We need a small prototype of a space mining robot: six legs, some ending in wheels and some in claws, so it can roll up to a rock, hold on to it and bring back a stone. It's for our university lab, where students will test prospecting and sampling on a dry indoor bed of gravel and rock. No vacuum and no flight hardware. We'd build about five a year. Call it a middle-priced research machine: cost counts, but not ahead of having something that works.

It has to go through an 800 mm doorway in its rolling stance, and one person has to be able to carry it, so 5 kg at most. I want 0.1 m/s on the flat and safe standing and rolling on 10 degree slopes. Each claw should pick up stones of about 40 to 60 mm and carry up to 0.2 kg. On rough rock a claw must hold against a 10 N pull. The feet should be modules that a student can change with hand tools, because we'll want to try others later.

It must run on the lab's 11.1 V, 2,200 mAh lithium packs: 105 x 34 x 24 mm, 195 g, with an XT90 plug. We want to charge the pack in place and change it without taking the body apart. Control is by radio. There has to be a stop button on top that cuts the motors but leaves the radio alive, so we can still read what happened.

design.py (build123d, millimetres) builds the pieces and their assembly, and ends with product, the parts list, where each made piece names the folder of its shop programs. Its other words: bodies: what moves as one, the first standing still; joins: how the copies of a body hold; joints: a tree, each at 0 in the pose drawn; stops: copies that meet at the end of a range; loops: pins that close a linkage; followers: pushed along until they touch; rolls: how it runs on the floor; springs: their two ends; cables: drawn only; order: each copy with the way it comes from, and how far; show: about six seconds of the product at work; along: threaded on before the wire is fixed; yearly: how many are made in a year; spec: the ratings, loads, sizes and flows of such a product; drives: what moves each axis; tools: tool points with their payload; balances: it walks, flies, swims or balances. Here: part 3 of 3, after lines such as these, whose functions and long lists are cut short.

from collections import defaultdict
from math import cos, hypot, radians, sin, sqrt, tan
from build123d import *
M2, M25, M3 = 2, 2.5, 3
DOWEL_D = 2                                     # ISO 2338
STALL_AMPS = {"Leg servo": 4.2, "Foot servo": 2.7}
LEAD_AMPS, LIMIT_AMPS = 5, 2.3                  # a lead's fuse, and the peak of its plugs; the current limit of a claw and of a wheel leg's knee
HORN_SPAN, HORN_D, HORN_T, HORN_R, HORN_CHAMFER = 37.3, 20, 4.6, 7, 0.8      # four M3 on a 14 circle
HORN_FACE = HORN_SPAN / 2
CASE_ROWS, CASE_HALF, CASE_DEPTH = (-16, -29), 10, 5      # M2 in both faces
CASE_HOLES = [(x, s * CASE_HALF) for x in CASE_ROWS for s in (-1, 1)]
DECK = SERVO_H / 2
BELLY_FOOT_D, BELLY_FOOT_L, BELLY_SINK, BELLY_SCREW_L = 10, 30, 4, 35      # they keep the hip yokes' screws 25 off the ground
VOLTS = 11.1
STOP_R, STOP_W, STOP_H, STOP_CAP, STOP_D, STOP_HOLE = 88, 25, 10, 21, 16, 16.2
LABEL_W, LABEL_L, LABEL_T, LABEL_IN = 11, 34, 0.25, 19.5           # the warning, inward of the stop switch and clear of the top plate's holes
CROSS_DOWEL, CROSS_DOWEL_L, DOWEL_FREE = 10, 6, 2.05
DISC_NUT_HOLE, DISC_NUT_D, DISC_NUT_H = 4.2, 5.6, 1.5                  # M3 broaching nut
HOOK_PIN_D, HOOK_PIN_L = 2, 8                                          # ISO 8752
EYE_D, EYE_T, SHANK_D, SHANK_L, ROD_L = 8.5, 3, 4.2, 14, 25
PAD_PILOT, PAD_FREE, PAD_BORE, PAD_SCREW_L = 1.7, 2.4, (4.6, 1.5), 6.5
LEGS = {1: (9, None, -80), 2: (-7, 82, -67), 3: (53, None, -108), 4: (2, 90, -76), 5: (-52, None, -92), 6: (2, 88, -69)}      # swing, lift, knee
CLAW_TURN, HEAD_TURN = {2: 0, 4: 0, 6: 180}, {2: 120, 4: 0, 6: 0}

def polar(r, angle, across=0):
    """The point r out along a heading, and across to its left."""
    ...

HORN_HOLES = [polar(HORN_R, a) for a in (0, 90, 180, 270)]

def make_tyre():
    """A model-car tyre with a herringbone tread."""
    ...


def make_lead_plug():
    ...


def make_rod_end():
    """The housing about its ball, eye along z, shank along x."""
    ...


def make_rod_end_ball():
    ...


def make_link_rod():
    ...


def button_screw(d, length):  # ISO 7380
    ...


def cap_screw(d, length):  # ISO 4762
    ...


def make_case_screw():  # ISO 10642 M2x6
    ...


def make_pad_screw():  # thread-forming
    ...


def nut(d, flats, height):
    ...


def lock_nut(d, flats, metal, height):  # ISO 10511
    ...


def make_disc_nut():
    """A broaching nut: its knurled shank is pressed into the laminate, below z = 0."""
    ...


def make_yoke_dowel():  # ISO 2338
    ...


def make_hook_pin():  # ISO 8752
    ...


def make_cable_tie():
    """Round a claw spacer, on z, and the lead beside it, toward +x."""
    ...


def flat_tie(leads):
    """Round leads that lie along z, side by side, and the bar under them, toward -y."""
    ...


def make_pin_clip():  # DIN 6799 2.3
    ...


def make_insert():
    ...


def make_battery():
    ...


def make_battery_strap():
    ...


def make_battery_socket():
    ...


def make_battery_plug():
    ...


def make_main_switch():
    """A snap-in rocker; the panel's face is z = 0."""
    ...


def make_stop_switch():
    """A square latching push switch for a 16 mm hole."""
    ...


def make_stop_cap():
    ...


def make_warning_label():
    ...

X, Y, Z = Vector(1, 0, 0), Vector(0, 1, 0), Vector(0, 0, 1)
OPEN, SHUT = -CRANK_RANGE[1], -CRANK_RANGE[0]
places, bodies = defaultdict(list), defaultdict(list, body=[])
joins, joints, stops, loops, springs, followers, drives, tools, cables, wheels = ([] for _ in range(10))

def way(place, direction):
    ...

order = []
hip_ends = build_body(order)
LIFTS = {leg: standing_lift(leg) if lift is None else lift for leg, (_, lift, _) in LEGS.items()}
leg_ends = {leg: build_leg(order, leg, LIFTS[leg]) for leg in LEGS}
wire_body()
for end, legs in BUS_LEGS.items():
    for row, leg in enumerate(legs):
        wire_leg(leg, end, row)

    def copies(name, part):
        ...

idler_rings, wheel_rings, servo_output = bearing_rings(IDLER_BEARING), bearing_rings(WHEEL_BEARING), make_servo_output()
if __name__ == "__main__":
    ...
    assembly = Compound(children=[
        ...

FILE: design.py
        *copies("Foot servo output", servo_output),  # Foot servo output
        *copies("Lead plug", make_lead_plug()),  # Lead plug
        *copies("Idler bearing inner", idler_rings[0]),  # Idler bearing inner
        *copies("Idler bearing outer", idler_rings[1]),  # Idler bearing outer
        *copies("Wheel bearing inner", wheel_rings[0]),  # Wheel bearing inner
        *copies("Wheel bearing outer", wheel_rings[1]),  # Wheel bearing outer
        *copies("Tyre", make_tyre()),  # Tyre
        *copies("Rod end", make_rod_end()),  # Rod end
        *copies("Rod end ball", make_rod_end_ball()),  # Rod end ball
        *copies("Link rod", make_link_rod()),  # Link rod
        *copies("Battery", make_battery()),  # Battery
        *copies("Battery strap", make_battery_strap()),  # Battery strap
        *copies("Battery socket", make_battery_socket()),  # Battery socket
        *copies("Battery plug", make_battery_plug()),  # Battery plug
        *copies("Main switch", make_main_switch()),  # Main switch
        *copies("Stop switch", make_stop_switch()),  # Stop switch
        *copies("Stop cap", make_stop_cap()),  # Stop cap
        *copies("Stop nut", nut(STOP_D, 19, 3)),  # Stop nut
        *copies("Warning label", make_warning_label()),  # Warning label
        *copies("Short screw", button_screw(M3, 6)),  # Short screw
        *copies("Knee screw", button_screw(M3, 6)),  # Knee screw
        *copies("Long screw", button_screw(M3, 8)),  # Long screw
        *copies("Hub screw", cap_screw(M3, 25)),  # Hub screw
        *copies("Belly screw", cap_screw(M3, BELLY_SCREW_L)),  # Belly screw
        *copies("Cross screw", button_screw(M25, 8)),  # Cross screw
        *copies("Case screw", make_case_screw()),  # Case screw
        *copies("Pad screw", make_pad_screw()),  # Pad screw
        *copies("Crank ball screw", cap_screw(M25, 12)),  # Crank ball screw
        *copies("Lever ball screw", cap_screw(M25, 25)),  # Lever ball screw
        *copies("Lock nut M2.5", lock_nut(M25, 5, 2, 2.75)),  # Lock nut M2.5
        *copies("Nut M2", nut(M2, 4, 1.6)),  # Nut M2
        *copies("Disc nut", make_disc_nut()),  # Disc nut
        *copies("Yoke dowel", make_yoke_dowel()),  # Yoke dowel
        *copies("Hook pin", make_hook_pin()),  # Hook pin
        *copies("Pin clip", make_pin_clip()),  # Pin clip
        *copies("Cable tie", make_cable_tie()),  # Cable tie

        *copies("Pair tie", flat_tie(2)),  # Pair tie
        *copies("Lead tie", flat_tie(1)),  # Lead tie
        *copies("Insert", make_insert()),  # Insert
    ])


# ---------------------------------------------------------------- product
def made(name, material, finish, **more):
    return {name: {"folder": name.lower().replace(" ", "_"), "material": material, "finish": finish, **more}}


def screws(finish, names):
    return {name: {"bought": standard, "finish": finish} for name, standard in names.items()}


def tapped(d, pitch, holes):
    return [{"male": False, "d": d, "pitch": pitch, "from": list(a), "to": list(b)} for a, b in holes]


def servo_unit(kind, shafts, torque, ratio):
    name = f"{shafts}-shaft serial bus servo 12 V {STALL_AMPS[kind]} A {torque} kg cm, steel gearbox {ratio}:1, 12-bit magnetic encoder"
    return {f"{kind} case": {"bought": name, "finish": ANODISED, "material": "aluminium", "grams": 76,
                             "threads": tapped(M2, 0.4, [((x, y, s * DECK), (x, y, s * (DECK - CASE_DEPTH))) for x, y in CASE_HOLES for s in (-1, 1)])},
            f"{kind} output": {"bought": name, "finish": ANODISED, "material": "aluminium", "grams": 6,
                               "threads": tapped(M3, 0.5, [((x, y, HORN_FACE), (x, y, HORN_FACE - HORN_T)) for x, y in HORN_HOLES])}}


LAMINATE = "phenolic laminate"
WHITE, BLACK, ANODISED = "white plastic", "black plastic", "black anodised"
CABLE_TIE = {"bought": "cable tie 2.5 x 100", "finish": BLACK, "material": "PA6", "grams": 0.2}
ROD_END = "ball link rod end M2 with collared 6 mm ball for M2.5"
STOP = "latching push switch 16 mm, square, normally closed, 24 V 3 A"


# To work, the wheels steer into parallel planes and draw in: no joint then holds over 1.4 N m with three samples on the flat.
ALIGNED = {1: (0, 30.5, -105), 3: (60, 24.3, -112), 5: (-60, 52.3, -118)}
POISED = ALIGNED | {2: (21.8, 25, -110), 4: (0, 98, -40), 6: (0, 92, -105)}
# Claw 2 stands square on the ground, and its leg follows the pads as they draw in; claw 6 reaches for a sample
LANDED = POISED | {2: (21.8, 3.1, -102.8), 6: (0, 85, -115)}
DRAWING = LANDED | {2: (21.8, 5.1, -104.8)}
ANCHORED = LANDED | {2: (21.8, 2.7, -102.4)}
CARRYING = ANCHORED | {6: (0, 92, -80)}
STEPPING = CARRYING | {3: (20, 45, -100)}      # the claw and two wheels carry the robot
ROLL = 150


def scene(seconds, stance=None, claw=0, roll=ROLL):
    """The robot rolled so far, its legs in a stance."""
    move = {"roll": roll} | {f"claw {leg}": claw for leg in CLAW_TURN}
    for leg, (swing, _, knee) in LEGS.items():
        drawn = (swing, LIFTS[leg], knee)
        move |= {f"{joint} {leg}": round(b - a, 1) for joint, a, b in zip(("swing", "lift", "knee"), drawn, (stance or {}).get(leg, drawn))}
    return {"move": move, "seconds": seconds}


product = {
    "name": "Six-legged wheel-and-claw space mining robot",
    "yearly": 5,
    "pieces": {
        **made("Top plate", LAMINATE, "#4b4b4f plastic"), **made("Bottom plate", LAMINATE, "#4b4b4f plastic"), **made("Claw disc", LAMINATE, BLACK),
        **made("Body spacer", "aluminium 6061-T6", ANODISED), **made("Board pillar", "aluminium 6061-T6", ANODISED),
        **made("Claw spacer", "aluminium 6061-T6", "aluminium"), **made("Idler horn", "aluminium 6061-T6", ANODISED),
        **made("Power board", "FR4", "black plastic"), **made("Controller board", "FR4", "black plastic"),
        **made("Swing yoke", "aluminium 5052-H32", ANODISED), **made("Lift yoke", "aluminium 5052-H32", ANODISED),
        **made("Crank", "aluminium 6061-T6", ANODISED),
        **made("Battery drawer", "PA12", WHITE), **made("Thigh", "PA12", WHITE), **made("Shin", "PA12", WHITE),
        **made("Pad base", "PA12", WHITE), **made("Pad cover", "PA12", WHITE), **made("Spine bed", "PA12", BLACK),
        **made("Wheel carrier", "PA12", BLACK), **made("Wheel hub", "PA12", BLACK), **made("Claw head", "PA12", BLACK), **made("Finger lever", "PA12", BLACK),
        **made("Knuckle", "PA12", BLACK), **made("Guide link", "PA12", BLACK), **made("Drawer rail", "PA12", BLACK), **made("Switch panel", "PA12", BLACK),
        **made("Belly foot", "PA12", BLACK),
        **made("Pivot pin", "stainless steel 303", "stainless steel"), **made("Finger spring", "spring steel", "steel"),
        **made("Spine", "stainless steel 420", "stainless steel"), **made("Spine spring", "stainless steel 304", "stainless steel"),
        **servo_unit("Foot servo", "single", 30, 345),
        **servo_unit("Leg servo", "twin", 50, 345),  # the same case with a coreless motor, as the STS3250
        "Lead plug": {"bought": f"keyed 3-way crimp plug of a servo bus lead, friction latch, {LEAD_AMPS} A peak", "finish": "dark grey plastic", "material": "PA6", "grams": 0.5},
        "Idler bearing inner": {"bought": "BEARING 684"}, "Idler bearing outer": {"bought": "BEARING 684"},  # shielded
        "Wheel bearing inner": {"bought": "BEARING 6805"}, "Wheel bearing outer": {"bought": "BEARING 6805"},  # sealed
        "Tyre": {"bought": "model-car tyre 80 x 30 with foam insert", "finish": "black rubber", "material": "rubber", "grams": 55},
        "Rod end": {"bought": ROD_END, "finish": BLACK, "material": "PA6", "grams": 0.4, "threads": tapped(M2, 0.4, [((SHANK_L, 0, 0), (SHANK_L / 2, 0, 0))])},
        "Rod end ball": {"bought": ROD_END, "finish": "stainless steel", "material": "stainless steel", "grams": 0.8},
        "Link rod": {"bought": f"ROD M2x{ROD_L}"},
        "Battery": {"bought": "lithium polymer battery 3S 11.1 V 2200 mAh 50C with protection, balancer and thermistor", "finish": BLACK, "grams": 195},
        "Battery strap": {"bought": "hook-and-loop strap 15 mm", "finish": "black fabric", "material": "fabric", "grams": 2},
        "Battery socket": {"bought": "XT90 board connector, male, 90 A", "finish": "#e0a020 plastic", "material": "PA6", "grams": 7},
        "Battery plug": {"bought": "XT90 plug, female, anti-spark, side exit, 90 A", "finish": "#e0a020 plastic", "material": "PA6", "grams": 8},
        "Main switch": {"bought": "snap-in rocker switch 21 x 15, 12 V DC 6 A", "finish": BLACK, "material": "PA6", "grams": 5},
        "Stop switch": {"bought": STOP, "finish": BLACK, "material": "PA6", "grams": 9, "threads": [{"male": True, "d": STOP_D, "pitch": 1, "from": [0, 0, 0], "to": [0, 0, -12]}]},
        "Stop cap": {"bought": STOP, "finish": "light grey plastic", "material": "PC", "grams": 2},
        "Warning label": {"bought": f"printed self-adhesive label {LABEL_L} x {LABEL_W}: SINKS WHEN STOPPED - KEEP FINGERS CLEAR", "finish": "#e0a020 plastic", "material": "PC", "grams": 0.1},
        "Stop nut": {"bought": "panel nut M16x1", "finish": "brass", "material": "brass", "grams": 2, "threads": tapped(STOP_D, 1, [((0, 0, 0), (0, 0, 3))])},
        **screws("blackened steel", {"Short screw": "ISO7380 M3x6", "Long screw": "ISO7380 M3x8", "Hub screw": "ISO4762 M3x25", "Belly screw": f"ISO4762 M3x{BELLY_SCREW_L}", "Cross screw": "ISO7380 M2.5x8",
                                     "Pad screw": f"TAPPING 2.2x{PAD_SCREW_L}"}),
        **screws("stainless steel", {"Knee screw": "ISO7380 M3x6", "Case screw": "ISO10642 M2x6", "Crank ball screw": "ISO4762 M2.5x12", "Lever ball screw": "ISO4762 M2.5x25"}),
        "Nut M2": {"bought": "ISO4032 M2"}, "Lock nut M2.5": {"bought": "ISO10511 M2.5"},
        "Disc nut": {"bought": "knurled broaching nut M3 for laminate", "finish": "zinc steel", "material": "steel", "grams": 0.3, "threads": tapped(M3, 0.5, [((0, 0, -DISC_NUT_H), (0, 0, DISC_NUT_H))])},
        "Yoke dowel": {"bought": f"ISO2338 {DOWEL_D}x{CROSS_DOWEL_L}"},
        "Hook pin": {"bought": f"slotted spring pin ISO 8752 {HOOK_PIN_D} x {HOOK_PIN_L}", "finish": "blackened steel", "material": "steel", "grams": 0.1},
        "Cable tie": CABLE_TIE, "Pair tie": CABLE_TIE, "Lead tie": CABLE_TIE,
        "Pin clip": {"bought": "DIN6799 2.3"}, "Insert": {"bought": "INSERT M3x4"},
    },
    "bodies": dict(bodies),
    "joins": joins,
    "joints": joints,
    "stops": stops,
    "loops": loops,
    "springs": springs,
    "followers": followers,
    # The firmware, which is no part of this design, keeps neighbouring legs apart. A finger's spring sets its grip, 10 to 12 N; all three ask 0.5 N m of the servo.
    "drives": drives,
    "tools": tools,
    "balances": True,  # it walks; it has no brakes, and with the servos off it sinks onto its belly feet
    # Rails. Each servo holds its motor's driver and its encoder; stalled, a foot's draws 2.7 A and a leg's 4.2 A. The claws and the wheel legs' knees are limited to 2.3 A,
    #   and the claw legs' swings and knees to 2.7 A.
    # Battery, 11.1 V, 110 A, with its own short-circuit cut-out and, if the lab confirms it, a balancer: two 10 AWG leads and an XT90 (90 A) to the power board's planes.
    #   It is charged in place, at its plug in the top opening, only once the lab has confirmed the balancer.
    # Servo rail, 11.1 V, 76 A with all stalled: P-channel FETs feed 18 sockets, each behind its own 5 A fuse. A leg has four leads of 3 x 22 AWG (0.35 mm2):
    #   board to swing servo (4.2 or 2.7 A), board to lift servo (4.2 A), board to knee servo (5 A with the foot), and knee servo to wheel or claw servo (2.7 or 2.3 A).
    #   Their plugs are the servo maker's own: 3 A without end, 5 A for the 2 s until a stalled servo cuts out. At rated torque a lead carries 2.4 A at most.
    # Logic, 11.1 V, 1 A fuse: through the main switch, on two wires, and a four-core link (supply, ground, data, servo-rail sense) to the controller board,
    #   there 3.3 V 1 A for the radio controller, the inertial sensor and the bus buffers.
    # The FETs conduct only while the main switch and the stop switch, on two wires, are both closed; neither switch carries a motor's current.
    "cables": cables,
    "order": order,
    "rolls": {"along": [*polar(1, -47), 0], "wheels": wheels},
    "show": [scene(0.5, ALIGNED, roll=ROLL / 3), scene(0.8, ALIGNED), scene(1, POISED, OPEN), scene(0.5, LANDED, OPEN), scene(0.3, DRAWING), scene(0.5, ANCHORED, SHUT),
             scene(0.8, STEPPING, SHUT), scene(0.7, CARRYING, SHUT), scene(0.6, CARRYING | {2: POISED[2]}), scene(0.8, ALIGNED)],
    "spec": {"grams": 3800,
             "volts": VOLTS,
             "loads": [{"on": "Wheel hub-1", "newtons": 20, "way": [0, 0, 1]}, {"on": "Pad cover-1", "newtons": 10, "way": way(places["Pad cover"][0], X)}]},
}
